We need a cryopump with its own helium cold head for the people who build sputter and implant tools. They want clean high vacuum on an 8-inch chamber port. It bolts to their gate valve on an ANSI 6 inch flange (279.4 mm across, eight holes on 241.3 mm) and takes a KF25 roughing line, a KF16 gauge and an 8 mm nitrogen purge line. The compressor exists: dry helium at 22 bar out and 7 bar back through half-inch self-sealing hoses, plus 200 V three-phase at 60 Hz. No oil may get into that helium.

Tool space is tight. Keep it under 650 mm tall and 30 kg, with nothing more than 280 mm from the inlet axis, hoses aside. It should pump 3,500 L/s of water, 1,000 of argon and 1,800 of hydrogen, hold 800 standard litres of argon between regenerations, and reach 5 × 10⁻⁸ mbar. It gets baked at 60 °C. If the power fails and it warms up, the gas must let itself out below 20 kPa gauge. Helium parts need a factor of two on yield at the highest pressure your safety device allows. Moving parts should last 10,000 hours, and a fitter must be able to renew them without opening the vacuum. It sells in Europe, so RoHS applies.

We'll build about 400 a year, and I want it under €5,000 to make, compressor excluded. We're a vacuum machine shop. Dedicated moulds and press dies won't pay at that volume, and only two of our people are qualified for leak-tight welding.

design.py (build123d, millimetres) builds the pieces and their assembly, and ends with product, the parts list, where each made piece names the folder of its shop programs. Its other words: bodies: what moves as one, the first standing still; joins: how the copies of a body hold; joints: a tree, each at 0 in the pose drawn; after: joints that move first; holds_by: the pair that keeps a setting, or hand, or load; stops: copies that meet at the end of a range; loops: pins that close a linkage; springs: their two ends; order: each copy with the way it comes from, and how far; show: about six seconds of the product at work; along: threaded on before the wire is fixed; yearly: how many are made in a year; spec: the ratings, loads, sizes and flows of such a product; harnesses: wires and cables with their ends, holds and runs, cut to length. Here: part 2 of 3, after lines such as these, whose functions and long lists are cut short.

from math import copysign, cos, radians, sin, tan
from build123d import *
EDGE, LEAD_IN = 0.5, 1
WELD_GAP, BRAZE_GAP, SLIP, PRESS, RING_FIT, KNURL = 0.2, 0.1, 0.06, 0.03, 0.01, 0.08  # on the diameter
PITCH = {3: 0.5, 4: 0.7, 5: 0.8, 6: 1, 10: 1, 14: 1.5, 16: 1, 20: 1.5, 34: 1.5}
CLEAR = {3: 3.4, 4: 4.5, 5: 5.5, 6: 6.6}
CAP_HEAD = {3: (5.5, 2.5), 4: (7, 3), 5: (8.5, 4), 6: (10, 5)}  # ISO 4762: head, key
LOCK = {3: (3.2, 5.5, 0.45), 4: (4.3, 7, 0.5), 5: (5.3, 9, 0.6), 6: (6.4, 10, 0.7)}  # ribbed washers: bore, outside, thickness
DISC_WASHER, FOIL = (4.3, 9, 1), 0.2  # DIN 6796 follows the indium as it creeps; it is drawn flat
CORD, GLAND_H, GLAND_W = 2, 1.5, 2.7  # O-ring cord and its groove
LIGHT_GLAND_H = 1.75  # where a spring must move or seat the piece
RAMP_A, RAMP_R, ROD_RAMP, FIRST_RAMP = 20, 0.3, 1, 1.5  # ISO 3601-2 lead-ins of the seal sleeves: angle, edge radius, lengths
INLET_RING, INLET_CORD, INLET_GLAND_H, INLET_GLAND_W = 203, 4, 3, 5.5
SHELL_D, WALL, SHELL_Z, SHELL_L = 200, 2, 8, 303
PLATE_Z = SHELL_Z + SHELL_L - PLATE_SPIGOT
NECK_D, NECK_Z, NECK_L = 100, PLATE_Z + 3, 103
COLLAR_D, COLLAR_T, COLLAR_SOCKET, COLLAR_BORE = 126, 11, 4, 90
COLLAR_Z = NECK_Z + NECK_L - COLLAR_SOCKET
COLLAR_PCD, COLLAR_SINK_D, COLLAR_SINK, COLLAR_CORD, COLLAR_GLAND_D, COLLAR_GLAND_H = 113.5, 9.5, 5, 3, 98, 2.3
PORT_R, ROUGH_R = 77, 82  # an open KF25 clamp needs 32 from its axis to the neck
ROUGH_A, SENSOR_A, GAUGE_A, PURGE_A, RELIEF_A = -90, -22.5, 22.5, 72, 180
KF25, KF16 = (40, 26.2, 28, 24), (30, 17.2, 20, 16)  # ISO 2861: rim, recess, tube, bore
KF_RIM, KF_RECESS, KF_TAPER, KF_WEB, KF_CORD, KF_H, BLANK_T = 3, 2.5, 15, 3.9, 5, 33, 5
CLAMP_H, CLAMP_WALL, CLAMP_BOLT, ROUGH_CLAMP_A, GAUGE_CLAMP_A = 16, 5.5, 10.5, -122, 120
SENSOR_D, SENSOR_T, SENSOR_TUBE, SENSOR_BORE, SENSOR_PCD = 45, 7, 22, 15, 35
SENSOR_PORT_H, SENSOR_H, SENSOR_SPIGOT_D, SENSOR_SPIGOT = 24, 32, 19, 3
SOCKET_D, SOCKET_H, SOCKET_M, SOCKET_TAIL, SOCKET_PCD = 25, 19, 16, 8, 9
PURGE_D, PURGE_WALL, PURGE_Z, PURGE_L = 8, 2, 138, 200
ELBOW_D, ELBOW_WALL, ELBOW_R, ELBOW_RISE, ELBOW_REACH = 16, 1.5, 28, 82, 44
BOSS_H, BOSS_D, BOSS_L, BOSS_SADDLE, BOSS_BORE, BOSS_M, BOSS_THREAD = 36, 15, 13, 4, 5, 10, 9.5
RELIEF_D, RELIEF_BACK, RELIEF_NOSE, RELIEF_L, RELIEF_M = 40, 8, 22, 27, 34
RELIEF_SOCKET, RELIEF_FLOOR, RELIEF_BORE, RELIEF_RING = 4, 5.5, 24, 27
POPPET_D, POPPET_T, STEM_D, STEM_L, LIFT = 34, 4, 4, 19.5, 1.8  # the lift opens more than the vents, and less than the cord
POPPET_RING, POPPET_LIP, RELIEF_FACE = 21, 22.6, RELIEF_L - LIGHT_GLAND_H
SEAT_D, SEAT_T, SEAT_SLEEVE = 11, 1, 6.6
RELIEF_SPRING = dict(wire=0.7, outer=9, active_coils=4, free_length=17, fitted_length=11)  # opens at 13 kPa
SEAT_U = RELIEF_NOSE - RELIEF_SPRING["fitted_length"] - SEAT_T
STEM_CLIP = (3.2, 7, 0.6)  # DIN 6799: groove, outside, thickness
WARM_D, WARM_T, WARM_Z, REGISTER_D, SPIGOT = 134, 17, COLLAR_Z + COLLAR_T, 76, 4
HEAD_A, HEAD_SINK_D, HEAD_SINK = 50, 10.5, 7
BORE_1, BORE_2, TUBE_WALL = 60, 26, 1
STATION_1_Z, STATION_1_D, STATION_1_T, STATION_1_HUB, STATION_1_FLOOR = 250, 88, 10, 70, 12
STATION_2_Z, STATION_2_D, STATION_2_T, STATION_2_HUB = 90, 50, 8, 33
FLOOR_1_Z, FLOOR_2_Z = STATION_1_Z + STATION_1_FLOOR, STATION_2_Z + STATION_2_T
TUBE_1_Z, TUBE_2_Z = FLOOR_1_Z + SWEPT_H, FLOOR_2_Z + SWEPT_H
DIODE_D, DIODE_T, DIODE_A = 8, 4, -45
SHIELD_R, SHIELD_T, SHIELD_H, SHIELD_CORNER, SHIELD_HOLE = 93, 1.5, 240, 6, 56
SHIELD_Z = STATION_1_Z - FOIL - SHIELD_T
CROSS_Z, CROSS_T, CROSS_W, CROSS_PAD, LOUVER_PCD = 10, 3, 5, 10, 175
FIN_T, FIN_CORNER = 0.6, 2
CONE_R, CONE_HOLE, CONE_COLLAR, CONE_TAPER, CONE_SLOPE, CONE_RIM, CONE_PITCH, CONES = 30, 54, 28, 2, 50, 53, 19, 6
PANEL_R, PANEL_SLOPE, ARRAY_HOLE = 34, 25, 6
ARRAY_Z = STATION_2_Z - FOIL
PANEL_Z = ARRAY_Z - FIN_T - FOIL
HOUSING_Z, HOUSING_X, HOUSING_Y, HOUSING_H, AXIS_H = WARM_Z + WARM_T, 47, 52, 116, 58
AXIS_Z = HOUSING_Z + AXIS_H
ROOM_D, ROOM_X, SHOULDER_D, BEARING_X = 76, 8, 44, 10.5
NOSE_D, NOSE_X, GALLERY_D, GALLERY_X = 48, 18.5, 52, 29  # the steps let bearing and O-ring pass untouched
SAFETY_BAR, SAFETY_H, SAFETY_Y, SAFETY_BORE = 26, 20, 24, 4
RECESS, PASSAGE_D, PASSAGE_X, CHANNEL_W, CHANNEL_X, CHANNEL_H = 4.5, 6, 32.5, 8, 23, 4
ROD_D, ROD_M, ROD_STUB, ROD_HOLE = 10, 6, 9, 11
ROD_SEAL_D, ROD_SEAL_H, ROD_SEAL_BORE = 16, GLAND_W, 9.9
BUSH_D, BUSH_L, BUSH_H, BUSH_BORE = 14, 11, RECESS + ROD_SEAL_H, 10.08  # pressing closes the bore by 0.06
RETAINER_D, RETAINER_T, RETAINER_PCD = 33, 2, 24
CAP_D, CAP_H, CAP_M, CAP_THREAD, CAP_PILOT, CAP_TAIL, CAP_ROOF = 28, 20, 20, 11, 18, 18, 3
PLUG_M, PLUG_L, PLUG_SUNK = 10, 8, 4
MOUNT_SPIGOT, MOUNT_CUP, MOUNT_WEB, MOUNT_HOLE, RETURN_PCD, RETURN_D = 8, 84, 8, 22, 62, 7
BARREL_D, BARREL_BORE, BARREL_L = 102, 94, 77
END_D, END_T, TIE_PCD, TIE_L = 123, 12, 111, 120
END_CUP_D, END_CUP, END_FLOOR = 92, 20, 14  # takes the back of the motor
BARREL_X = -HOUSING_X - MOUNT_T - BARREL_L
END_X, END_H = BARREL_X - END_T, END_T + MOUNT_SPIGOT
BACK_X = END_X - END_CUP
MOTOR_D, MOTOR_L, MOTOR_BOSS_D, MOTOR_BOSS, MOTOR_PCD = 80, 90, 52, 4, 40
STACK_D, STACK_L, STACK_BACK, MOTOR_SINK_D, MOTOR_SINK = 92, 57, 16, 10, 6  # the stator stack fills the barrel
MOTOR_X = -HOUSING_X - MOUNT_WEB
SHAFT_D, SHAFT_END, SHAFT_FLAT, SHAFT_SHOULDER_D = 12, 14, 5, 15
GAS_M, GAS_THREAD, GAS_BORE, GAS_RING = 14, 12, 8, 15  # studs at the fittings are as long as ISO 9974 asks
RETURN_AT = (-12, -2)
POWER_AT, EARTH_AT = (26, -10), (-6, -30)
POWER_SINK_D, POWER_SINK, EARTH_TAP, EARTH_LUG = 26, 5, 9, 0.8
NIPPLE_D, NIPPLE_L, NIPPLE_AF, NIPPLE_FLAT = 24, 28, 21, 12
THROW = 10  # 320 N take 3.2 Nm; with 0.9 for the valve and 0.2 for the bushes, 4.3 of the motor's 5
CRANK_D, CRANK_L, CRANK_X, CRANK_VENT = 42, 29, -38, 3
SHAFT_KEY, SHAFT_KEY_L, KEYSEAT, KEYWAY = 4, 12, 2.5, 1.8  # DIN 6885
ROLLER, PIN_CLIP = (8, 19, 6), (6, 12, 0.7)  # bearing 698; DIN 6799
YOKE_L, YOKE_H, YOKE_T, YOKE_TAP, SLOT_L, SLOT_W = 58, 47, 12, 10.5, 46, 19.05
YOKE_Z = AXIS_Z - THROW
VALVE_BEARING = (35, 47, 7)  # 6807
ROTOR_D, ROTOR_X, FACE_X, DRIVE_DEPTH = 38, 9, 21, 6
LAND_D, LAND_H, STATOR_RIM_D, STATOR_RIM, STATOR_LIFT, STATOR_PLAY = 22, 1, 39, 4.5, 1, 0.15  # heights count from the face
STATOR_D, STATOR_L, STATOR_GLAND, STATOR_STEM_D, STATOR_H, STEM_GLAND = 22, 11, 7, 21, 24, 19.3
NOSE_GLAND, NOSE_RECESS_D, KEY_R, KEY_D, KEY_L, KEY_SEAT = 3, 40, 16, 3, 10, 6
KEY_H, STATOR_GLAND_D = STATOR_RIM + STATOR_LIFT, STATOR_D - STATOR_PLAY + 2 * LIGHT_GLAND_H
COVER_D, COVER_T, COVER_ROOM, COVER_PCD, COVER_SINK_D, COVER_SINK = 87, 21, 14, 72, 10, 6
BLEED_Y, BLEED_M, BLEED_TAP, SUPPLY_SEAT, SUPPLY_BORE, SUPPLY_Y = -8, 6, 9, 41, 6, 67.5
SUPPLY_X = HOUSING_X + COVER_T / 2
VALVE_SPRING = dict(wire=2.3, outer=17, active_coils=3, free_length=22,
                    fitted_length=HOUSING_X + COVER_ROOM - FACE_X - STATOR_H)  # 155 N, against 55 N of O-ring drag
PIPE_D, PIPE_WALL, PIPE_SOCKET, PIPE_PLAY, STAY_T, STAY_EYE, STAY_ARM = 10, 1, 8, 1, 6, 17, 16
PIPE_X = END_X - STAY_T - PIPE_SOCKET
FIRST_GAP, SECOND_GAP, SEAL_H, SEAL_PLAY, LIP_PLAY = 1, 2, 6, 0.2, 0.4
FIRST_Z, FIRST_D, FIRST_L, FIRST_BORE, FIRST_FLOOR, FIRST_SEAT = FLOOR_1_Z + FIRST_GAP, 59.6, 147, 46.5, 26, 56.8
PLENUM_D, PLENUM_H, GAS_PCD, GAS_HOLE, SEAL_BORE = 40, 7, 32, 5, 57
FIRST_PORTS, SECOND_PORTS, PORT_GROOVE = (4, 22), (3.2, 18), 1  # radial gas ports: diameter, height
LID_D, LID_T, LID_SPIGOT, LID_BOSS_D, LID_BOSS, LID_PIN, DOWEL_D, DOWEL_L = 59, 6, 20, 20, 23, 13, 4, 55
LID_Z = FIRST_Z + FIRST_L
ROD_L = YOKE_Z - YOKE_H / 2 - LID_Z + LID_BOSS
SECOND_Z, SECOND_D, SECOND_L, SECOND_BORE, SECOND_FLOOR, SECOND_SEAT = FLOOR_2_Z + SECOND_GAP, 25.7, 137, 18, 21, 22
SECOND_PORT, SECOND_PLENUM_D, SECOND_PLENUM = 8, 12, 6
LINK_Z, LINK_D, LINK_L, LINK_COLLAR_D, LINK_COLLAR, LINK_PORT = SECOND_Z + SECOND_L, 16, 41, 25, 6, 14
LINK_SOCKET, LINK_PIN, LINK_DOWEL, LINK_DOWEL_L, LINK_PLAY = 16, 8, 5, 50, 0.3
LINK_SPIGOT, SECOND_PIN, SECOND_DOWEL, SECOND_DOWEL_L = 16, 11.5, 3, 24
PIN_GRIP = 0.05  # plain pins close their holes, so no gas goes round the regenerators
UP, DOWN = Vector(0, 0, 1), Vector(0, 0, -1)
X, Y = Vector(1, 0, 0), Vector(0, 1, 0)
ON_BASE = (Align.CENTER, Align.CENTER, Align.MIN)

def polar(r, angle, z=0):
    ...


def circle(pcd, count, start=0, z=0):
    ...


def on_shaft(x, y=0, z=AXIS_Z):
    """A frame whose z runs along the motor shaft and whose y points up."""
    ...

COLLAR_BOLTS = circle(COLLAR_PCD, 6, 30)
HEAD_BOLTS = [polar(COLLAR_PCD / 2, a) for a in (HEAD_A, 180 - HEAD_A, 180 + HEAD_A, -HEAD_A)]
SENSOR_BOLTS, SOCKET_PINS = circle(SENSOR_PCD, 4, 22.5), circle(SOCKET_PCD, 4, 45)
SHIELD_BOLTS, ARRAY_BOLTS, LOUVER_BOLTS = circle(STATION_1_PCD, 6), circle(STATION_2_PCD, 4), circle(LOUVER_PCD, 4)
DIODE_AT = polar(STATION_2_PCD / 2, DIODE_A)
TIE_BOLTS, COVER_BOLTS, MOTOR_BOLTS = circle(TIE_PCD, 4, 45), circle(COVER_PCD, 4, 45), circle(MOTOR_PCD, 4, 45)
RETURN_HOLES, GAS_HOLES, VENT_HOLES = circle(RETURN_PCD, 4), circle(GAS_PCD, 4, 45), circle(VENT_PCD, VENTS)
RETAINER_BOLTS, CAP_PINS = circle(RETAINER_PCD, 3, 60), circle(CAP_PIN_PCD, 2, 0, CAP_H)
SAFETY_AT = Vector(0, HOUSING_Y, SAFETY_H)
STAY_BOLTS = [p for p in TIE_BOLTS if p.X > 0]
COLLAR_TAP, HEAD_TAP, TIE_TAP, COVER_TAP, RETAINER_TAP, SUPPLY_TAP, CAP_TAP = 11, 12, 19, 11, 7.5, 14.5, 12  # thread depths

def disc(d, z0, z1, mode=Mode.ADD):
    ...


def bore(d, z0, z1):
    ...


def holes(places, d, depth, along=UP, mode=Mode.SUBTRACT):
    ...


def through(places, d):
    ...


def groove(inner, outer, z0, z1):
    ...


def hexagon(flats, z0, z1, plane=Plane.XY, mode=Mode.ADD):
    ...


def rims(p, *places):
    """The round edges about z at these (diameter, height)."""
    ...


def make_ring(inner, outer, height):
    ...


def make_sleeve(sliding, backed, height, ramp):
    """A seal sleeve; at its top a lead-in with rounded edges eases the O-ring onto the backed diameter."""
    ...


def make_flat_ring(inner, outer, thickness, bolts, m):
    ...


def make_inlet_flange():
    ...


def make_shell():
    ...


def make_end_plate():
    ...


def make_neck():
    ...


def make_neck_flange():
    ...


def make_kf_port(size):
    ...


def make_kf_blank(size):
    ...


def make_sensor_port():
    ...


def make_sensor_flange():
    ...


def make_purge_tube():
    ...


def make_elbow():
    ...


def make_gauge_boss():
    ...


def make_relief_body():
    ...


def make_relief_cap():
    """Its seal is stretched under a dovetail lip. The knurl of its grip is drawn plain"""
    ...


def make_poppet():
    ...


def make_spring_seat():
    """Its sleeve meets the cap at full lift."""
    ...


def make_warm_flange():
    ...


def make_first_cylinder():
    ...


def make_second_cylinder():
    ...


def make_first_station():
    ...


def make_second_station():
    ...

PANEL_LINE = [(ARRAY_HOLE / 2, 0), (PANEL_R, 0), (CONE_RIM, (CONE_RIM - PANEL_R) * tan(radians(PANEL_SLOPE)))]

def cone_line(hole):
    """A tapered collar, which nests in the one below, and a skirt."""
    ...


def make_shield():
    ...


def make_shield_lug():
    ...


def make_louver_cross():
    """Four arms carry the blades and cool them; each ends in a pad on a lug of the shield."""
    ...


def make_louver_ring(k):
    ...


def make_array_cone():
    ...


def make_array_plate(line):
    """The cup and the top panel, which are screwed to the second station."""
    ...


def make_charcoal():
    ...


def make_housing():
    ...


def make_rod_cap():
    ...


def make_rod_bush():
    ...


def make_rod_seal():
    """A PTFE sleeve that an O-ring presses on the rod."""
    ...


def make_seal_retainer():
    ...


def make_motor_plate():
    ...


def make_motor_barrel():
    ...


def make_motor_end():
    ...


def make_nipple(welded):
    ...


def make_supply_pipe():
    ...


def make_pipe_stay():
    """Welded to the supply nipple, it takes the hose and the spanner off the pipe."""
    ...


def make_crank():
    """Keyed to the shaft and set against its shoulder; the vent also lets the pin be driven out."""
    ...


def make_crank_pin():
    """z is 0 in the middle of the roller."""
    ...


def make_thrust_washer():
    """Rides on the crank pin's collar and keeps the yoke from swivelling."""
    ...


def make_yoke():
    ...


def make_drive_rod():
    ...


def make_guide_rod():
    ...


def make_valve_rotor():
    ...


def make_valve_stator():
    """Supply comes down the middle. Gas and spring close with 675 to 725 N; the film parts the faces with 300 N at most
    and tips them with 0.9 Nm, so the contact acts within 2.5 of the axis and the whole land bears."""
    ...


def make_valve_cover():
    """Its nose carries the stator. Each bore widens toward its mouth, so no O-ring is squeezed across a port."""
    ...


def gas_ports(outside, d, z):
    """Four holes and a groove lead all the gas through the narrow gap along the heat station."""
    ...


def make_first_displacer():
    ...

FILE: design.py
def make_displacer_lid():
    """One pin, driven out from outside, frees rod, lid, seal and regenerator."""
    with BuildPart() as p:
        disc(LID_D, 0, LID_T)
        disc(FIRST_BORE - BRAZE_GAP, -LID_SPIGOT, 0)
        disc(LID_BOSS_D, -LID_BOSS, 0)
        bore(ROD_D, -LID_BOSS, LID_T)
        chamfer(rims(p, (LID_D, LID_T), (FIRST_BORE - BRAZE_GAP, -LID_SPIGOT)), EDGE)
        through(GAS_HOLES, GAS_HOLE)
        holes([(-LID_D, 0, -LID_PIN)], DOWEL_D, 2 * LID_D, X)
    return p.part


def make_first_seal():
    """A PTFE sleeve that an O-ring spreads against the cylinder."""
    return make_sleeve(BORE_1, SEAL_BORE, SEAL_H - SEAL_PLAY, FIRST_RAMP)


def make_second_displacer():
    with BuildPart() as p:
        disc(SECOND_D, 0, SECOND_L - SEAL_H - LIP_PLAY)
        disc(SECOND_SEAT, 0, SECOND_L)
        bore(SECOND_PLENUM_D, SECOND_FLOOR - SECOND_PLENUM, SECOND_FLOOR)
        bore(SECOND_BORE, SECOND_FLOOR, SECOND_L)
        chamfer(rims(p, (SECOND_D, 0)), LEAD_IN)
        gas_ports(SECOND_D, *SECOND_PORTS)
        holes([(-SECOND_D, 0, SECOND_L - SECOND_PIN)], SECOND_DOWEL - PIN_GRIP, 2 * SECOND_D, X)
    return p.part


def make_trunnion():
    """Plugs the second displacer and hangs it, free to align, from the first."""
    with BuildPart() as p:
        disc(LINK_COLLAR_D, 0, LINK_COLLAR)
        disc(LINK_D - LINK_PLAY, LINK_COLLAR, LINK_L)
        disc(SECOND_BORE - BRAZE_GAP, -LINK_SPIGOT, 0)
        bore(SECOND_PORT, -LINK_SPIGOT, LINK_PORT + GAS_HOLE)
        chamfer(rims(p, (LINK_D - LINK_PLAY, LINK_L), (LINK_COLLAR_D, LINK_COLLAR)), LEAD_IN)
        holes([(-LINK_D, 0, -SECOND_PIN)], SECOND_DOWEL, 2 * LINK_D, X)
        holes([(-LINK_D, 0, LINK_PORT)], GAS_HOLE, 2 * LINK_D, X)
        holes([(-LINK_D, 0, FIRST_Z + LINK_PIN - LINK_Z)], LINK_DOWEL + BRAZE_GAP, 2 * LINK_D, X)
    return p.part


# Bought parts
def make_screw(m, length):
    head, key = CAP_HEAD[m]
    with BuildPart() as p:
        disc(m, -length, 0)
        disc(head, 0, m)
        chamfer(rims(p, (head, m), (m, -length)), m / 10)
        hexagon(key, 0.45 * m, m, mode=Mode.SUBTRACT)
    return p.part


def make_lock_washer(m):
    return make_ring(*LOCK[m])


def make_set_screw(m, length):
    with BuildPart() as p:
        disc(m, -length, 0)
        chamfer(rims(p, (m, -length)), m / 10)
        hexagon(m / 2, -0.45 * m, 0, mode=Mode.SUBTRACT)
    return p.part


def make_dowel(d, length):
    with BuildPart() as p:
        disc(d, 0, length)
        chamfer(rims(p, (d, 0), (d, length)), d / 10)
    return p.part


def make_knurled_pin(d, length, knurl):
    """One end has a straight knurl, drawn plain"""
    with BuildPart() as p:
        disc(d, 0, length)
        disc(d + KNURL, length - knurl, length)
        chamfer(rims(p, (d, 0), (d + KNURL, length)), d / 10)
    return p.part


def make_clip(inner, outer, thickness):
    with BuildPart() as p:
        add(make_ring(inner, outer, thickness))
        with Locations(X * outer / 2):
            Box(outer, 0.8 * inner, outer, mode=Mode.SUBTRACT)
    return p.part


def make_o_ring(inner, cord=CORD):
    with BuildPart() as p:
        Torus((inner + cord) / 2, cord / 2)
    return p.part


def make_lip_seal(inner, outer, height):
    """A U-section whose lips are drawn free, 0.35 into the faces that they press; its spring is left out"""
    a, b, flare, lip = inner / 2 + 0.05, outer / 2 - 0.05, 0.4, 0.6
    with BuildPart() as p:
        with BuildSketch(Plane.XZ):
            Polygon((a, 0), (b, 0), (b + flare, height - 1), (b + flare, height), (b + flare - lip, height), (b - lip, 1),
                    (a + lip, 1), (a - flare + lip, height), (a - flare, height), (a - flare, height - 1), align=None)
        revolve(axis=Axis.Z)
    return p.part


def make_spring(wire, outer, fitted_length, **_):
    return make_ring(outer - 2 * wire, outer, fitted_length)


def make_porous(d, length, pore, pcd):
    with BuildPart() as p:
        disc(d, 0, length)
        through([Vector(), *circle(pcd, 6)], pore)
    return p.part


def make_debris_screen():
    """A mesh thimble; the cap holds its rim down."""
    return make_porous(RELIEF_BORE - BRAZE_GAP, 1, 3.5, 8.5) + make_ring(RELIEF_BORE - 1, RELIEF_BORE - BRAZE_GAP, RELIEF_NOSE - RELIEF_FLOOR - WELD_GAP)


def make_kf_ring(size):
    _, recess, _, way = size
    with BuildPart() as p:
        disc(recess - 0.2, -KF_WEB / 2 - 2, KF_WEB / 2 + 2)
        disc(recess + 1.8, -KF_WEB / 2, KF_WEB / 2)
        bore(way, -KF_WEB - 2, KF_WEB + 2)
    return p.part


def make_kf_clamp(size, side):
    """One half of a hinged clamp: side -1 carries the bolt, side 1 the hinge."""
    rim, _, tube, _ = size
    outer, bolt, half = rim / 2 + CLAMP_WALL, rim / 2 + CLAMP_BOLT, CLAMP_H / 2
    flank = [(r, KF_RIM + KF_WEB / 2 + (rim / 2 - r) * tan(radians(KF_TAPER))) for r in (tube / 2, rim / 2 + 2)]
    with BuildPart() as p:
        disc(2 * outer, -half, half)
        fillet(p.edges().filter_by(GeomType.CIRCLE), 3)
        with Locations(X * (outer + 3.5)):
            Box(13, CLAMP_H, 9)
        split(bisect_by=Plane(Y * side / 2, z_dir=Y * side))
        if side > 0:
            holes([(-outer - 4, 0, -5)], 8, 10, mode=Mode.ADD)
            holes([(-outer - 4, 0, -6.5)], 5, 13, mode=Mode.ADD)
            with Locations((-outer - 1, 3.5)):
                Box(6, 6, 9)
            holes([X * bolt], CLEAR[5], half, Y)
        else:
            holes([(bolt, -half, 0)], 5, 28, Y, Mode.ADD)
            holes([(bolt, -half / 2, -6)], 4, 12, mode=Mode.ADD)
        bore(tube + 4, -half, half)
        with BuildSketch(Plane.XZ):
            Polygon(*[(r, -z) for r, z in flank], *flank[::-1], align=None)
        revolve(axis=Axis.Z, mode=Mode.SUBTRACT)
    return p.part


def make_wing_nut():
    with BuildPart() as p:
        Cone(5, 4, 6.5, align=ON_BASE)
        with BuildSketch(Plane.XZ):
            for side in (-1, 1):
                SlotCenterPoint((7.5 * side, 7.5), (9.5 * side, 10), 6)
        extrude(amount=1, both=True)
        bore(5, 0, 13)
    return p.part


def make_socket():
    with BuildPart() as p:
        disc(SOCKET_M, -SOCKET_TAIL, 0)
        disc(SENSOR_TUBE, 0, 3)
        disc(SOCKET_D, 3, SOCKET_H)
        groove(SOCKET_D - 1, SOCKET_D + 1, SOCKET_H - 6, SOCKET_H - 5)
        bore(SOCKET_D - 4, SOCKET_H - 10, SOCKET_H)
        holes([at + UP * (SOCKET_H - 10) for at in SOCKET_PINS], 1.6, 8, mode=Mode.ADD)
    return p.part


def make_hex_fitting(flats, height):
    with BuildPart() as p:
        disc(PLUG_M, -PLUG_L, 0)
        disc(flats, 0, 2)
        hexagon(flats, 2, 9)
        disc(flats - 3, 9, height)
    return p.part


def make_purge_elbow():
    with BuildPart() as p:
        hexagon(14, -12, -2)
        disc(11, -2, 5)
        with Locations(UP * 11):
            Box(14, 14, 14)
        holes([UP * 11], 11, 20, X, Mode.ADD)
        hexagon(14, 9, 18, Plane.YZ.shift_origin(UP * 11))
        bore(PURGE_D, -12, 0)
        bore(5, 0, 13)
        holes([UP * 11], 4.5, 16, X)
    return p.part


def make_supply_elbow():
    """Its tube end points to -y; the hexagon of its lock nut stands beyond the housing."""
    knee = UP * (SUPPLY_Y - SUPPLY_SEAT)
    with BuildPart() as p:
        disc(GAS_M, -GAS_THREAD, 0)
        disc(19, 0, 11)
        hexagon(19, 11, 18)
        disc(13, 18, knee.Z)
        with Locations(knee):
            Box(16, 14, 14)
        holes([knee], 13, 20, -Y, Mode.ADD)
        hexagon(17, 14, 26, Plane(knee, x_dir=X, z_dir=-Y))
        bore(GAS_BORE, -GAS_THREAD, knee.Z + 5)
        holes([knee], SUPPLY_BORE, PIPE_SOCKET, -Y)
        holes([knee - Y * PIPE_SOCKET], PIPE_D, 26, -Y)
    return p.part


def make_coupling():
    with BuildPart() as p:
        hexagon(24, 0, 12)
        hexagon(27, 12, 20)
        disc(25, 20, 24)
        disc(29, 24, 44)
        chamfer(rims(p, (29, 44)), 2)
        bore(GAS_M, 0, GAS_THREAD + 3)
        bore(GAS_BORE, 0, 44)
        bore(18, 38, 44)
    return p.part


def make_motor():
    with BuildPart() as p:
        disc(MOTOR_D, -MOTOR_L, -MOTOR_BOSS)
        disc(STACK_D, -STACK_BACK - STACK_L, -STACK_BACK)
        disc(MOTOR_BOSS_D, -MOTOR_BOSS, 0)
        disc(MOUNT_HOLE - SLIP, 0, MOUNT_WEB)
        bore(SHAFT_SHOULDER_D + SLIP, -MOTOR_L / 2, MOUNT_WEB)
        holes(MOTOR_BOLTS, 5, 12, DOWN)
    return p.part


def make_shaft_key():
    with BuildPart() as p:
        with BuildSketch(Plane.YZ):
            SlotOverall(SHAFT_KEY_L, SHAFT_KEY, rotation=90)
        extrude(amount=SHAFT_KEY)
    return p.part


def make_motor_shaft():
    shoulder, key = CRANK_X - MOTOR_X, make_shaft_key()
    with BuildPart() as p:
        disc(SHAFT_SHOULDER_D, -MOTOR_L / 2, shoulder)
        disc(SHAFT_D - 0.02, shoulder, shoulder + SHAFT_END)
        with Locations((0, SHAFT_FLAT + SHAFT_D / 2, shoulder + 2)):
            Box(SHAFT_D, SHAFT_D, SHAFT_END, align=ON_BASE, mode=Mode.SUBTRACT)
        with Locations((SHAFT_D / 2 - KEYSEAT, 0, shoulder + SHAFT_END / 2)):
            add(key, mode=Mode.SUBTRACT)
    return p.part


def at_z(z):
    return Pos(0, 0, z)


def on_washer(m):
    return at_z(LOCK[m][2])


def at_port(angle, z):
    return Pos(polar(ROUGH_R if angle == ROUGH_A else PORT_R, angle, z))


def nut_seat(size):
    return Pos(size[0] / 2 + CLAMP_BOLT, CLAMP_H / 2) * Rot(-90, 0, 60)


FLIP = Rot(180, 0, 0)
KF_Z = PLATE_Z + KF_H + KF_WEB / 2
SENSOR_Z = PLATE_Z + SENSOR_PORT_H
RELIEF = Plane(polar(PORT_R + ELBOW_REACH - RELIEF_SOCKET, RELIEF_A, PLATE_Z + ELBOW_RISE), x_dir=Y, z_dir=-X).location
BOSS = Plane(polar(PORT_R + ELBOW_D / 2, RELIEF_A, PLATE_Z + BOSS_H), x_dir=UP, z_dir=-X).location
RETURN, SUPPLY = on_shaft(BACK_X) * Pos(RETURN_AT) * FLIP, on_shaft(PIPE_X + PIPE_SOCKET, SUPPLY_Y) * FLIP
POWER = on_shaft(BACK_X) * Pos(POWER_AT) * FLIP
ROUGH_CLAMP = at_port(ROUGH_A, KF_Z) * Rot(0, 0, ROUGH_CLAMP_A)
GAUGE_CLAMP = at_port(GAUGE_A, KF_Z) * Rot(0, 0, GAUGE_CLAMP_A) * FLIP
LOUVER_SEATS = [Rot(0, 0, 90 * k) * Pos(LOUVER_PCD / 2, 0, CROSS_Z + CROSS_T) for k in range(4)]
COLD_SEATS = [Pos(p + UP * z) * FLIP for bolts, z in (
    (SHIELD_BOLTS, SHIELD_Z), (ARRAY_BOLTS, PANEL_Z - FIN_T), (LOUVER_BOLTS, CROSS_Z)) for p in bolts]
NECK_SEATS = [Pos(p + UP * (COLLAR_Z + COLLAR_SINK)) * FLIP for p in COLLAR_BOLTS]
HOUSING_SEATS = [Pos(p + UP * (WARM_Z + HEAD_SINK)) * FLIP for p in HEAD_BOLTS]
RETAINER_SEATS = [Pos(p + UP * (HOUSING_Z + RECESS - RETAINER_T)) * FLIP for p in RETAINER_BOLTS]
MOTOR_SEATS = [on_shaft(MOUNT_SPIGOT - MOTOR_SINK - HOUSING_X) * Pos(p) for p in MOTOR_BOLTS]
TIE_SEATS = [on_shaft(END_X - STAY_T * (p in STAY_BOLTS)) * Pos(p) * FLIP for p in TIE_BOLTS]
COVER_SEATS = [on_shaft(HOUSING_X + COVER_T - COVER_SINK) * Pos(p) for p in COVER_BOLTS]
DIODE_SEAT, EARTH = Pos(DIODE_AT + UP * (FLOOR_2_Z + DIODE_T)), on_shaft(BACK_X + END_FLOOR) * Pos(EARTH_AT)
TOP_Z = HOUSING_Z + HOUSING_H

if __name__ == "__main__":
    assembly = Compound(children=[
        at_z(0) * make_inlet_flange(),  # Inlet flange-1
        at_z(INLET_CORD / 2) * make_o_ring(INLET_RING - 1, INLET_CORD),  # Inlet O-ring-1
        at_z(SHELL_Z) * make_shell(),  # Shell-1
        at_z(PLATE_Z) * make_end_plate(),  # End plate-1
        at_z(NECK_Z) * make_neck(),  # Neck-1
        at_z(COLLAR_Z) * make_neck_flange(),  # Neck flange-1
        at_z(WARM_Z - COLLAR_GLAND_H / 2) * make_o_ring(COLLAR_BORE, COLLAR_CORD),  # Neck O-ring-1
        *[seat * make_lock_washer(5) for seat in NECK_SEATS],  # Neck washer
        *[seat * on_washer(5) * make_screw(5, 16) for seat in NECK_SEATS],  # Neck screw
        at_port(ROUGH_A, PLATE_Z) * make_kf_port(KF25),  # Roughing port-1
        at_port(ROUGH_A, KF_Z) * make_kf_ring(KF25),  # KF25 centring ring-1
        at_port(ROUGH_A, KF_Z) * make_o_ring(28, KF_CORD),  # KF25 O-ring-1
        at_port(ROUGH_A, KF_Z + KF_WEB / 2) * FLIP * make_kf_blank(KF25),  # KF25 blank-1
        ROUGH_CLAMP * make_kf_clamp(KF25, -1),  # KF25 clamp-1
        ROUGH_CLAMP * make_kf_clamp(KF25, 1),  # KF25 clamp jaw-1
        ROUGH_CLAMP * nut_seat(KF25) * make_wing_nut(),  # Wing nut-1
        at_port(GAUGE_A, PLATE_Z) * make_kf_port(KF16),  # Gauge port-1
        at_port(GAUGE_A, KF_Z) * make_kf_ring(KF16),  # KF16 centring ring-1
        at_port(GAUGE_A, KF_Z) * make_o_ring(18, KF_CORD),  # KF16 O-ring-1
        at_port(GAUGE_A, KF_Z + KF_WEB / 2) * FLIP * make_kf_blank(KF16),  # KF16 blank-1
        GAUGE_CLAMP * make_kf_clamp(KF16, -1),  # KF16 clamp-1
        GAUGE_CLAMP * make_kf_clamp(KF16, 1),  # KF16 clamp jaw-1
        GAUGE_CLAMP * nut_seat(KF16) * make_wing_nut(),  # Wing nut-2
        at_port(SENSOR_A, PLATE_Z) * make_sensor_port(),  # Sensor port-1
        at_port(SENSOR_A, SENSOR_Z - GLAND_H / 2) * make_o_ring(SENSOR_SPIGOT_D),  # Sensor O-ring-1
        at_port(SENSOR_A, SENSOR_Z) * make_sensor_flange(),  # Sensor flange-1
        *[at_port(SENSOR_A, SENSOR_Z + SENSOR_T) * Pos(p) * make_screw(4, 12) for p in SENSOR_BOLTS],  # Sensor screw
        at_port(SENSOR_A, SENSOR_Z + SENSOR_H) * make_socket(),  # Sensor socket-1
        at_port(PURGE_A, PURGE_Z) * make_purge_tube(),  # Purge tube-1
        at_port(PURGE_A, PURGE_Z + PURGE_L) * Rot(0, 0, 90) * make_purge_elbow(),  # Purge fitting-1
        at_port(RELIEF_A, PLATE_Z) * make_elbow(),  # Relief elbow-1
        BOSS * make_gauge_boss(),  # Gauge boss-1
        BOSS * at_z(BOSS_L) * make_hex_fitting(19, 10),  # Gauge plug-1
        RELIEF * make_relief_body(),  # Relief body-1
        RELIEF * at_z(RELIEF_FLOOR) * make_debris_screen(),  # Debris screen-1
        RELIEF * at_z(RELIEF_NOSE - GLAND_H / 2) * make_o_ring(RELIEF_RING),  # Relief O-ring-1
        RELIEF * make_relief_cap(),  # Relief cap-1
        RELIEF * at_z(RELIEF_L) * make_poppet(),  # Poppet-1
        RELIEF * at_z(RELIEF_L - LIGHT_GLAND_H / 2) * make_o_ring(POPPET_RING),  # Poppet O-ring-1
        RELIEF * at_z(SEAT_U + SEAT_T) * make_spring(**RELIEF_SPRING),  # Relief spring-1
        RELIEF * at_z(SEAT_U) * make_spring_seat(),  # Spring seat-1
        RELIEF * at_z(SEAT_U - STEM_CLIP[2]) * make_clip(*STEM_CLIP),  # Stem clip-1
        at_z(WARM_Z) * make_warm_flange(),  # Warm flange-1
        at_z(TUBE_1_Z) * make_first_cylinder(),  # First cylinder-1
        at_z(STATION_1_Z) * make_first_station(),  # First station-1
        at_z(TUBE_2_Z) * make_second_cylinder(),  # Second cylinder-1
        at_z(STATION_2_Z) * make_second_station(),  # Second station-1
        Pos(DIODE_AT + UP * FLOOR_2_Z) * make_ring(CLEAR[3], DIODE_D, DIODE_T),  # Diode sensor-1
        DIODE_SEAT * make_lock_washer(3),  # Diode washer-1
        DIODE_SEAT * on_washer(3) * make_screw(3, 10),  # Diode screw-1
        at_z(STATION_1_Z - FOIL) * make_flat_ring(SHIELD_HOLE, STATION_1_D, FOIL, SHIELD_BOLTS, 4),  # Shield foil-1
        at_z(SHIELD_Z) * FLIP * make_shield(),  # Radiation shield-1
        *[seat * at_z(FOIL) * make_shield_lug() for seat in LOUVER_SEATS],  # Shield lug
        *[at_z(z) * make_flat_ring(ARRAY_HOLE, STATION_2_D, FOIL, ARRAY_BOLTS, 4) for z in (ARRAY_Z, PANEL_Z)],  # Array foil
        at_z(ARRAY_Z) * make_array_plate(cone_line(ARRAY_HOLE)),  # Array cup-1
        *[at_z(ARRAY_Z + k * CONE_PITCH) * make_array_cone() for k in range(1, CONES)],  # Array cone
        *[at_z(ARRAY_Z + k * CONE_PITCH) * make_charcoal() for k in range(CONES)],  # Charcoal
        at_z(PANEL_Z) * make_array_plate(PANEL_LINE),  # Top panel-1
        *[seat * make_ring(CLEAR[4], 9, FOIL) for seat in LOUVER_SEATS],  # Louver foil
        at_z(CROSS_Z) * make_louver_cross(),  # Louver cross-1
        at_z(CROSS_Z + CROSS_T + FIN_T) * make_louver_ring(0),  # Louver ring A-1
        at_z(CROSS_Z + CROSS_T + FIN_T) * make_louver_ring(1),  # Louver ring B-1
        at_z(CROSS_Z + CROSS_T + FIN_T) * make_louver_ring(2),  # Louver ring C-1
        at_z(CROSS_Z + CROSS_T + FIN_T) * make_louver_ring(3),  # Louver ring D-1
        at_z(CROSS_Z + CROSS_T + FIN_T) * make_louver_ring(4),  # Louver ring E-1
        *[seat * make_ring(*DISC_WASHER) for seat in COLD_SEATS],  # Cold washer
        *[seat * at_z(DISC_WASHER[2]) * make_screw(4, 10) for seat in COLD_SEATS],  # Cold screw
        at_z(HOUSING_Z) * make_housing(),  # Housing-1
        at_z(HOUSING_Z + GLAND_H / 2) * make_o_ring(REGISTER_D + 1),  # Cylinder O-ring-1
        *[seat * make_lock_washer(6) for seat in HOUSING_SEATS],  # Housing washer
        *[seat * on_washer(6) * make_screw(6, 20) for seat in HOUSING_SEATS],  # Housing screw
        *[at_z(z) * make_rod_bush() for z in (HOUSING_Z + BUSH_H, TOP_Z - CAP_TAIL)],  # Rod bush
        at_z(HOUSING_Z + RECESS) * make_rod_seal(),  # Rod seal-1
        at_z(HOUSING_Z + RECESS + ROD_SEAL_H / 2) * make_o_ring(ROD_SEAL_D - 2 * GLAND_H),  # Rod O-ring-1
        at_z(HOUSING_Z + RECESS - RETAINER_T) * make_seal_retainer(),  # Seal retainer-1
        *[seat * make_lock_washer(3) for seat in RETAINER_SEATS],  # Retainer washer
        *[seat * on_washer(3) * make_screw(3, 8) for seat in RETAINER_SEATS],  # Retainer screw
        at_z(TOP_Z) * make_rod_cap(),  # Rod cap-1
        at_z(TOP_Z - GLAND_H / 2) * make_o_ring(CAP_M + 1),  # Cap O-ring-1
        Pos(0, PLUG_SUNK - HOUSING_Y, AXIS_Z) * Rot(90, 0, 0) * make_set_screw(PLUG_M, PLUG_L),  # Housing plug-1
        on_shaft(-HOUSING_X) * make_motor_plate(),  # Motor plate-1
        on_shaft(MOUNT_SPIGOT / 2 - HOUSING_X) * make_o_ring(ROOM_D - 2 * GLAND_H),  # Plate O-ring-1
        on_shaft(MOTOR_X) * make_motor(),  # Motor-1
        on_shaft(MOTOR_X) * make_motor_shaft(),  # Motor shaft-1
        *[seat * make_lock_washer(5) for seat in MOTOR_SEATS],  # Motor washer
        *[seat * on_washer(5) * make_screw(5, 20) for seat in MOTOR_SEATS],  # Motor screw
        on_shaft(BARREL_X) * make_motor_barrel(),  # Motor barrel-1
        *[on_shaft(BARREL_X + x) * make_o_ring(BARREL_BORE - 2 * GLAND_H) for x in (BARREL_L - MOUNT_SPIGOT / 2, MOUNT_SPIGOT / 2)],  # Barrel O-ring
        on_shaft(END_X) * make_motor_end(),  # Motor end-1
        *[seat * make_lock_washer(6) for seat in TIE_SEATS],  # Tie washer
        *[seat * on_washer(6) * make_screw(6, TIE_L) for seat in TIE_SEATS],  # Tie bolt
        EARTH * at_z(EARTH_LUG) * make_lock_washer(4),  # Earth washer-1
        EARTH * at_z(EARTH_LUG) * on_washer(4) * make_screw(4, 8),  # Earth screw-1
        POWER * make_socket(),  # Motor socket-1
        Pos(SAFETY_AT + UP * HOUSING_Z) * Rot(-90, 0, 0) * make_hex_fitting(17, 24),  # Helium safety valve-1
        RETURN * at_z(-GLAND_H / 2) * make_o_ring(GAS_RING),  # Nipple O-ring-1
        RETURN * make_nipple(welded=False),  # Return nipple-1
        SUPPLY * make_nipple(welded=True),  # Supply nipple-1
        on_shaft(PIPE_X, SUPPLY_Y) * make_supply_pipe(),  # Supply pipe-1
        on_shaft(END_X - STAY_T) * make_pipe_stay(),  # Pipe stay-1
        *[port * at_z(NIPPLE_L) * make_coupling() for port in (RETURN, SUPPLY)],  # Helium coupling
        Plane((SUPPLY_X, SUPPLY_SEAT, AXIS_Z), x_dir=UP, z_dir=Y).location * make_supply_elbow(),  # Supply elbow-1
        on_shaft(CRANK_X) * make_crank(),  # Crank-1
        on_shaft(CRANK_X + SHAFT_END / 2, SHAFT_D / 2 - KEYSEAT) * make_shaft_key(),  # Shaft key-1
        Pos(CRANK_X + SHAFT_END / 2, 0, AXIS_Z + SHAFT_FLAT + 12) * make_set_screw(6, 12),  # Crank set screw-1
        on_shaft(0, 0, YOKE_Z) * make_crank_pin(),  # Crank pin-1
        on_shaft(CRANK_X + CRANK_L, 0, YOKE_Z) * make_thrust_washer(),  # Thrust washer-1
        on_shaft(-ROLLER[2] / 2, 0, YOKE_Z) * make_ring(ROLLER[0], 11.5, ROLLER[2]),  # Roller inner-1
        on_shaft(-ROLLER[2] / 2, 0, YOKE_Z) * make_ring(12.2, *ROLLER[1:]),  # Roller outer-1
        on_shaft(ROLLER[2] / 2, 0, YOKE_Z) * make_clip(*PIN_CLIP),  # Roller clip-1
        on_shaft(0, 0, YOKE_Z) * make_yoke(),  # Yoke-1
        at_z(YOKE_Z + YOKE_H / 2) * make_guide_rod(),  # Guide rod-1
        at_z(LID_Z - LID_BOSS) * make_drive_rod(),  # Drive rod-1
        on_shaft(BEARING_X) * make_ring(VALVE_BEARING[0], 39, VALVE_BEARING[2]),  # Valve bearing inner-1
        on_shaft(BEARING_X) * make_ring(39.1, *VALVE_BEARING[1:]),  # Valve bearing outer-1
        on_shaft(ROTOR_X) * make_valve_rotor(),  # Valve rotor-1
        on_shaft(FACE_X) * make_valve_stator(),  # Valve stator-1
        on_shaft(FACE_X + STATOR_GLAND + GLAND_W / 2) * make_o_ring(STATOR_D - EDGE),  # Stator O-ring-1
        on_shaft(FACE_X + STEM_GLAND + GLAND_W / 2) * make_o_ring(STATOR_STEM_D - 2 * LIGHT_GLAND_H),  # Stem O-ring-1
        on_shaft(HOUSING_X + COVER_ROOM) * FLIP * make_spring(**VALVE_SPRING),  # Valve spring-1
        on_shaft(FACE_X + KEY_H + KEY_SEAT - KEY_L, 0, AXIS_Z + KEY_R) * make_knurled_pin(KEY_D, KEY_L, KEY_SEAT / 2),  # Stator pin-1
        on_shaft(HOUSING_X) * make_valve_cover(),  # Valve cover-1
        on_shaft(HOUSING_X - GLAND_H / 2) * make_o_ring(GALLERY_D + 1),  # Cover O-ring-1
        on_shaft(FACE_X + NOSE_GLAND + GLAND_W / 2) * make_o_ring(NOSE_D - 2 * GLAND_H),  # Nose O-ring-1
        *[seat * make_lock_washer(5) for seat in COVER_SEATS],  # Cover washer
        *[seat * on_washer(5) * make_screw(5, 25) for seat in COVER_SEATS],  # Cover screw
        on_shaft(HOUSING_X + COVER_T - EDGE, BLEED_Y) * make_set_screw(BLEED_M, BLEED_M),  # Bleed plug-1
        at_z(LID_Z) * make_displacer_lid(),  # Displacer lid-1
        on_shaft(-DOWEL_L / 2, 0, LID_Z - LID_PIN) * make_dowel(DOWEL_D, DOWEL_L),  # Rod pin-1
        at_z(FIRST_Z) * make_first_displacer(),  # First displacer-1
        at_z(LID_Z - SEAL_PLAY) * FLIP * make_first_seal(),  # First seal-1
        at_z(LID_Z - SEAL_H / 2) * make_o_ring(SEAL_BORE - 2 * GLAND_H),  # Expander O-ring-1
        at_z(FIRST_Z + FIRST_FLOOR) * make_porous(FIRST_BORE, FIRST_L - FIRST_FLOOR - LID_BOSS, 6, GAS_PCD),  # First regenerator-1
        at_z(LINK_Z) * make_trunnion(),  # Trunnion-1
        on_shaft(-LINK_DOWEL_L / 2, 0, FIRST_Z + LINK_PIN) * make_knurled_pin(LINK_DOWEL, LINK_DOWEL_L, LINK_DOWEL_L / 4),  # Trunnion pin-1
        at_z(SECOND_Z) * make_second_displacer(),  # Second displacer-1
        on_shaft(-SECOND_DOWEL_L / 2, 0, LINK_Z - SECOND_PIN) * make_dowel(SECOND_DOWEL, SECOND_DOWEL_L),  # Displacer pin-1
        at_z(LINK_Z - SEAL_H - LIP_PLAY) * make_lip_seal(SECOND_SEAT, BORE_2, SEAL_H),  # Second seal-1
        at_z(SECOND_Z + SECOND_FLOOR) * make_porous(SECOND_BORE, SECOND_L - SECOND_FLOOR - LINK_SPIGOT, 2.4, 5.6),  # Second regenerator-1
    ])


def made(material, finish, *names):
    return {n: {"folder": n.lower().replace(" ", "_"), "material": material, "finish": finish} for n in names}


def thread(m, z0, z1, male=True, at=Vector()):
    return {"male": male, "d": m, "pitch": PITCH[m], "from": at + UP * z0, "to": at + UP * z1}


def unit(name, material, finish, grams, *threads):
    return {"bought": name, "material": material, "finish": finish, "grams": grams, "threads": list(threads)}


def copies(name, last, first=1):
    return [f"{name}-{k}" for k in range(first, last + 1)]


def put(what, way=None, travel=40, **more):
    step = {"put": [what] if isinstance(what, str) else what, **more}
    return step if way is None else {**step, "from": way, "travel": travel}


def screw_on(name, count, way, travel=40, first=1):
    return [put(copies(f"{name} {kind}", count, first), way, travel) for kind in ("washer", "screw")]


def under_neck(name, places, drop):
    return [put(f"{name} {kind}-{k}", path=[DOWN * drop, at]) for k, at in enumerate(places, 1) for kind in ("washer", "screw")]


def group(name, *steps):
    return {"group": name, "steps": list(steps)}


def along(place, z):
    return (place * at_z(z)).position


def blank_off(kf, clamp, swing, nut):
    side = clamp.y_axis.direction
    return [*[put(f"{kf} {name}-1", UP, 20) for name in ("centring ring", "O-ring", "blank")],
            put(f"{kf} clamp-1", -side.rotate(Axis.Z, swing), turn={"at": clamp.position, "axis": UP, "angle": swing}),
            put(f"{kf} clamp jaw-1", side, 28), put(nut, side, 20)]


STAINLESS, ALUMINIUM, ALLOY, COPPER = "stainless steel 304", "aluminium 6061-T6", "alloy steel 42CrMo4", "copper OFHC"
LOUVER_RINGS = [f"Louver ring {k}" for k in "ABCDE"]
MOTOR = "synchronous motor 200 V 3-phase 90 W 72 rpm 5 Nm, 92 x 90, with thermal cut-out, free of oil and grease"

O_RINGS = {"Inlet": "202x4", "Neck": "90x3", "KF25": "28x5", "KF16": "18x5", "Sensor": "19x2", "Relief": "27x2",
           "Poppet": "21x2", "Cylinder": "77x2", "Cap": "21x2", "Plate": "73x2", "Barrel": "91x2", "Nipple": "15x2",
           "Stator": "21.5x2", "Stem": "17.5x2", "Nose": "45x2", "Cover": "53x2", "Expander": "54x2", "Rod": "13x2"}
STANDARD = {"Wing nut": "DIN315 M5", "Neck screw": "ISO4762 M5x16", "Sensor screw": "ISO4762 M4x12", "Diode screw": "ISO4762 M3x10",
            "Cold screw": "ISO4762 M4x10", "Earth screw": "ISO4762 M4x8", "Housing screw": "ISO4762 M6x20",
            "Retainer screw": "ISO4762 M3x8", "Motor screw": "ISO4762 M5x20", "Cover screw": "ISO4762 M5x25",
            "Tie bolt": "ISO4762 M6x120", "Rod pin": "ISO2338 4x55", "Displacer pin": "ISO2338 3x24"}  # screws of class A2-70, but tie bolts A4-80
LOCKED = {"Neck": 5, "Diode": 3, "Housing": 6, "Retainer": 3, "Motor": 5, "Tie": 6, "Earth": 4, "Cover": 5}
PINS = {"Stator": (KEY_D, KEY_L, 0.6), "Trunnion": (LINK_DOWEL, LINK_DOWEL_L, 8)}
PIECES = {
    **made(STAINLESS, "polished stainless steel", "Inlet flange", "Shell", "End plate", "Neck", "Neck flange",
           "Roughing port", "Gauge port", "KF25 blank", "KF16 blank", "Sensor port", "Sensor flange", "Purge tube",
           "Relief elbow", "Gauge boss", "Relief body", "Relief cap", "Poppet", "Warm flange"),
    **made(STAINLESS, "stainless steel", "Spring seat", "Relief spring", "Valve spring", "First cylinder",
           "Second cylinder", "Seal retainer", "Return nipple", "Supply nipple", "Supply pipe", "Pipe stay", "Trunnion"),
    **made(COPPER, "copper", "First station", "Second station"),
    **made(COPPER, "nickel", "Radiation shield", "Shield lug", "Array cup", "Array cone", "Top panel", "Louver cross", *LOUVER_RINGS),
    **made(ALUMINIUM, "aluminium", "Housing", "Rod cap", "Motor plate", "Motor end", "Valve cover", "Displacer lid"),
    **made(ALUMINIUM, "black paint", "Motor barrel"),
    **made(ALLOY, "steel", "Crank", "Crank pin", "Yoke", "Guide rod", "Drive rod"),
    **made("stainless steel 440C", "steel", "Valve rotor"),
    **made("PEEK", "#b9a581 plastic", "Valve stator", "Rod bush", "Thrust washer"),  # a bearing grade, filled to run dry
    **made("phenolic laminate", "#8a4528 plastic", "First displacer", "Second displacer"),
    **made("PTFE", "white plastic", "First seal", "Rod seal"),  # a filled grade
    **{name: {"bought": size, "material": STAINLESS, "finish": "stainless steel"} for name, size in STANDARD.items()},
    **{f"{name} washer": unit(f"ribbed lock washer M{m}", STAINLESS, "stainless steel", m ** 2 / 130) for name, m in LOCKED.items()},
    **{f"{name} pin": unit(f"knurled pin {d} x {length}", STAINLESS, "stainless steel", g) for name, (d, length, g) in PINS.items()},
    **{f"{name} clip": {"bought": f"DIN6799 {clip[0]}", "material": "stainless spring steel 301", "finish": "stainless steel"}
       for name, clip in (("Stem", STEM_CLIP), ("Roller", PIN_CLIP))},
    "Cold washer": unit("conical spring washer DIN 6796 M4", "stainless spring steel 301", "stainless steel", 0.4),
    "Crank set screw": {"bought": "ISO4026 M6x12", "material": ALLOY, "finish": "blackened steel"},  # class 45H
    **{f"{name} O-ring": {"bought": f"ORING {size}", "material": "rubber FKM"} for name, size in O_RINGS.items()},
    **{f"Roller {ring}": {"bought": "BEARING 698"} for ring in ("inner", "outer")},  # ordered free of oil and grease
    **{f"Valve bearing {ring}": unit("ball bearing 6807 ZZ C3, 35 x 47 x 7, free of oil and grease", "bearing steel 100Cr6", "steel", 14) for ring in ("inner", "outer")},
    **{f"{kf} centring ring": unit(f"{kf} centring ring", STAINLESS, "stainless steel", g) for kf, g in (("KF25", 7), ("KF16", 3))},
    **{f"{kf} {half}": unit(f"{kf} hinged clamp", STAINLESS, "stainless steel", 55) for kf in ("KF25", "KF16") for half in ("clamp", "clamp jaw")},
    **{f"{name} foil": unit("indium foil preform 0.2 mm", "indium", "tin", g) for name, g in (("Shield", 5), ("Array", 3), ("Louver", 0.1))},
    "Motor": unit(MOTOR, "steel", "black paint", 3100, *[thread(5, 0, -12, False, p) for p in MOTOR_BOLTS]),
    "Motor shaft": unit(MOTOR, "steel", "steel", 100),
    "Shaft key": unit("parallel key DIN 6885 A 4 x 4 x 12", STAINLESS, "stainless steel", 1.4),
    # The seals that come with sockets and fittings are left out, and taper plugs, set with sealant, are drawn straight
    "Motor socket": unit("hermetic socket 4 pins 250 V 5 A, key N, M16x1 with seal", STAINLESS, "nickel", 40, thread(SOCKET_M, 0, -SOCKET_TAIL)),
    "Sensor socket": unit("hermetic signal socket 4 pins, key W, M16x1 with seal", STAINLESS, "nickel", 40, thread(SOCKET_M, 0, -SOCKET_TAIL)),
    "Diode sensor": unit("silicon diode temperature sensor on a bobbin, with leads", "copper", "gold", 1.5),
    "Charcoal": unit("activated charcoal granules in epoxy", "charcoal", "black paint", 8.4),
    "First regenerator": unit("stack of phosphor bronze gauze discs, 200 mesh, between perforated plates", "phosphor bronze", "bronze", 500),
    "Second regenerator": unit("bismuth shot 0.3 mm between porous bronze discs", "bismuth", "grey paint", 154),
    "Debris screen": unit("wire mesh thimble screen 24 x 16", STAINLESS, "stainless steel", 2),
    "Second seal": unit("spring-energised PTFE piston seal 22 x 26 x 6", "PTFE", "white plastic", 2),
    "Purge fitting": unit("compression elbow for 8 mm tube, capped", STAINLESS, "stainless steel", 45),
    "Gauge plug": unit("hexagon plug M10x1 with seal", STAINLESS, "stainless steel", 25, thread(PLUG_M, 0, -PLUG_L)),
    "Housing plug": unit("taper socket plug DIN 906 M10x1", "steel", "blackened steel", 4, thread(PLUG_M, 0, -PLUG_L)),
    "Bleed plug": unit("taper socket plug M6", STAINLESS, "stainless steel", 1, thread(BLEED_M, 0, -BLEED_M)),
    "Helium safety valve": unit(f"safety valve {SAFETY_BAR} bar M10x1 with seal", STAINLESS, "stainless steel", 35, thread(PLUG_M, 0, -PLUG_L)),
    "Helium coupling": unit("self-sealing helium coupling 1/2 inch, M14x1.5 with seal", "steel", "zinc steel", 130, thread(GAS_M, 0, GAS_THREAD + 3, False)),
    "Supply elbow": unit("adjustable elbow M14x1.5 with long lock nut and seal, compression end for 10 mm tube", STAINLESS, "stainless steel", 80, thread(GAS_M, 0, -GAS_THREAD)),
}
PIECES["Radiation shield"]["inside"] = "black paint"  # a black vacuum epoxy
PIECES["Tie bolt"]["material"] = "stainless steel 316"  # class A4-80: class 70 would leave a factor of only 1.8 on yield
PIECES["Second seal"]["flexible"] = True
for name, threads in {
    **{f"{kf} clamp": [{**thread(5, 0, 0), "from": [rim / 2 + CLAMP_BOLT, 2, 0], "to": [rim / 2 + CLAMP_BOLT, 20, 0]}]
       for kf, rim in (("KF25", KF25[0]), ("KF16", KF16[0]))},
    "Relief body": [thread(RELIEF_M, RELIEF_BACK, RELIEF_NOSE - GLAND_H)], "Relief cap": [thread(RELIEF_M, RELIEF_BACK, RELIEF_NOSE, False)],
    "Rod cap": [thread(CAP_M, 0, -CAP_THREAD)], "Housing": [thread(CAP_M, HOUSING_H, HOUSING_H - CAP_TAP, False)],
    "Supply nipple": [thread(GAS_M, NIPPLE_L, NIPPLE_L + GAS_THREAD)],
    "Return nipple": [thread(GAS_M, 0, -END_FLOOR), thread(GAS_M, NIPPLE_L, NIPPLE_L + GAS_THREAD)],
    "Motor end": [thread(GAS_M, -END_CUP, END_FLOOR - END_CUP, False, Vector(RETURN_AT))],
    "Drive rod": [thread(ROD_M, ROD_L, ROD_L + ROD_STUB)], "Guide rod": [thread(ROD_M, 0, -ROD_STUB)],
    "Yoke": [{**thread(ROD_M, 0, 0, False), "from": Y * side * YOKE_H / 2, "to": Y * side * (YOKE_H / 2 - YOKE_TAP)} for side in (1, -1)],
}.items():
    PIECES[name]["threads"] = threads

PORTS = ["Roughing port-1", "Gauge port-1", "Sensor port-1"]
ARRAY = ["Array cup-1", *copies("Array cone", CONES - 1)]
SUPPLY_MOUTH, RETURN_MOUTH = along(SUPPLY, NIPPLE_L + 30), along(RETURN, NIPPLE_L + 30)
COLD_END = [0, 0, FLOOR_2_Z + SECOND_GAP / 2]
LEADS_X = MOTOR_X - MOTOR_L

product = {
    "name": "Two-stage cryopump, 8-inch class",
    "yearly": 400,
    "pieces": PIECES,
    "bodies": {
        "frame": [],
        "crank": ["Motor shaft-1", "Shaft key-1", "Crank-1", "Crank set screw-1", "Crank pin-1", "Thrust washer-1", "Roller inner-1", "Roller clip-1"],
        "roller": ["Roller outer-1"],
        "valve": ["Valve rotor-1", "Valve bearing inner-1"],
        "stator": ["Valve stator-1", "Stem O-ring-1"],
        "displacers": ["Yoke-1", "Guide rod-1", "Drive rod-1", "Rod pin-1", "Displacer lid-1", "First displacer-1", "First seal-1",
                       "Expander O-ring-1", "First regenerator-1", "Trunnion-1", "Trunnion pin-1", "Second displacer-1",
                       "Displacer pin-1", "Second seal-1", "Second regenerator-1"],  # the second stage floats a little on its pin
        "poppet": ["Poppet-1", "Spring seat-1", "Stem clip-1"],
    },
    "joins": [
        # TIG welds
        ["Shell-1", "Inlet flange-1", "weld"], ["Neck-1", "Neck flange-1", "weld"],
        *[[name, "End plate-1", "weld"] for name in ("Shell-1", "Neck-1", "Purge tube-1", "Relief elbow-1", *PORTS)],
        ["Relief body-1", "Relief elbow-1", "weld"], ["Gauge boss-1", "Relief elbow-1", "weld"],
        ["Supply nipple-1", "Supply pipe-1", "weld"], ["Supply nipple-1", "Pipe stay-1", "weld"],
        # Vacuum furnace braze
        ["First cylinder-1", "Warm flange-1", "braze"], ["First cylinder-1", "First station-1", "braze"],
        ["Second cylinder-1", "First station-1", "braze"], ["Second cylinder-1", "Second station-1", "braze"],
        # Silver solder, free of zinc and cadmium
        *[[lug, "Radiation shield-1", "solder"] for lug in copies("Shield lug", 4)],
        *[[f"{ring}-1", "Louver cross-1", "solder"] for ring in LOUVER_RINGS],
        *[[upper, lower, "solder"] for lower, upper in zip(ARRAY, ARRAY[1:])],  # on a comb that sets their pitch
        # Epoxy
        *[[layer, cone, "glue"] for layer, cone in zip(copies("Charcoal", CONES), ARRAY)],
        # Thread-locking compound
        ["Crank set screw-1", "Crank-1", "glue"], ["Drive rod-1", "Yoke-1", "glue"], ["Guide rod-1", "Yoke-1", "glue"],
        # Clamps, fittings and fits
        ["KF25 clamp-1", "Roughing port-1", "clamp"], ["KF25 clamp-1", "KF25 blank-1", "clamp"],
        ["KF16 clamp-1", "Gauge port-1", "clamp"], ["KF16 clamp-1", "KF16 blank-1", "clamp"],
        ["Purge fitting-1", "Purge tube-1", "crimp"], ["Supply elbow-1", "Supply pipe-1", "crimp"],  # a nut swages a ferrule
        ["Rod bush-1", "Housing-1", "press"], ["Rod bush-2", "Rod cap-1", "press"],
        ["Crank pin-1", "Crank-1", "press"], ["Roller inner-1", "Crank pin-1", "press"],
        ["Valve bearing inner-1", "Valve rotor-1", "press"], ["Valve bearing outer-1", "Housing-1", "press"],
        ["Stator pin-1", "Valve cover-1", "press"], ["Rod pin-1", "First displacer-1", "press"],
        ["Trunnion pin-1", "First displacer-1", "press"], ["Displacer pin-1", "Second displacer-1", "press"],
    ],
    "joints": [
        {"name": "crank", "type": "hinge", "on": "frame", "moves": "crank", "at": [MOTOR_X, 0, AXIS_Z], "axis": X},
        {"name": "roller", "type": "hinge", "on": "crank", "moves": "roller", "at": [0, 0, YOKE_Z], "axis": X},
        {"name": "valve", "type": "hinge", "on": "frame", "moves": "valve", "at": [BEARING_X, 0, AXIS_Z], "axis": X},
        {"name": "seating", "type": "slide", "on": "frame", "moves": "stator", "at": [FACE_X, 0, AXIS_Z], "axis": X, "range": [0, STATOR_LIFT]},
        {"name": "stroke", "type": "slide", "on": "frame", "moves": "displacers", "at": [0, 0, YOKE_Z], "axis": UP, "range": [0, 2 * THROW]},
        {"name": "relief", "type": "slide", "on": "frame", "moves": "poppet", "at": along(RELIEF, RELIEF_L), "axis": -X,
         "range": [0, LIFT], "holds_by": "load"},
    ],
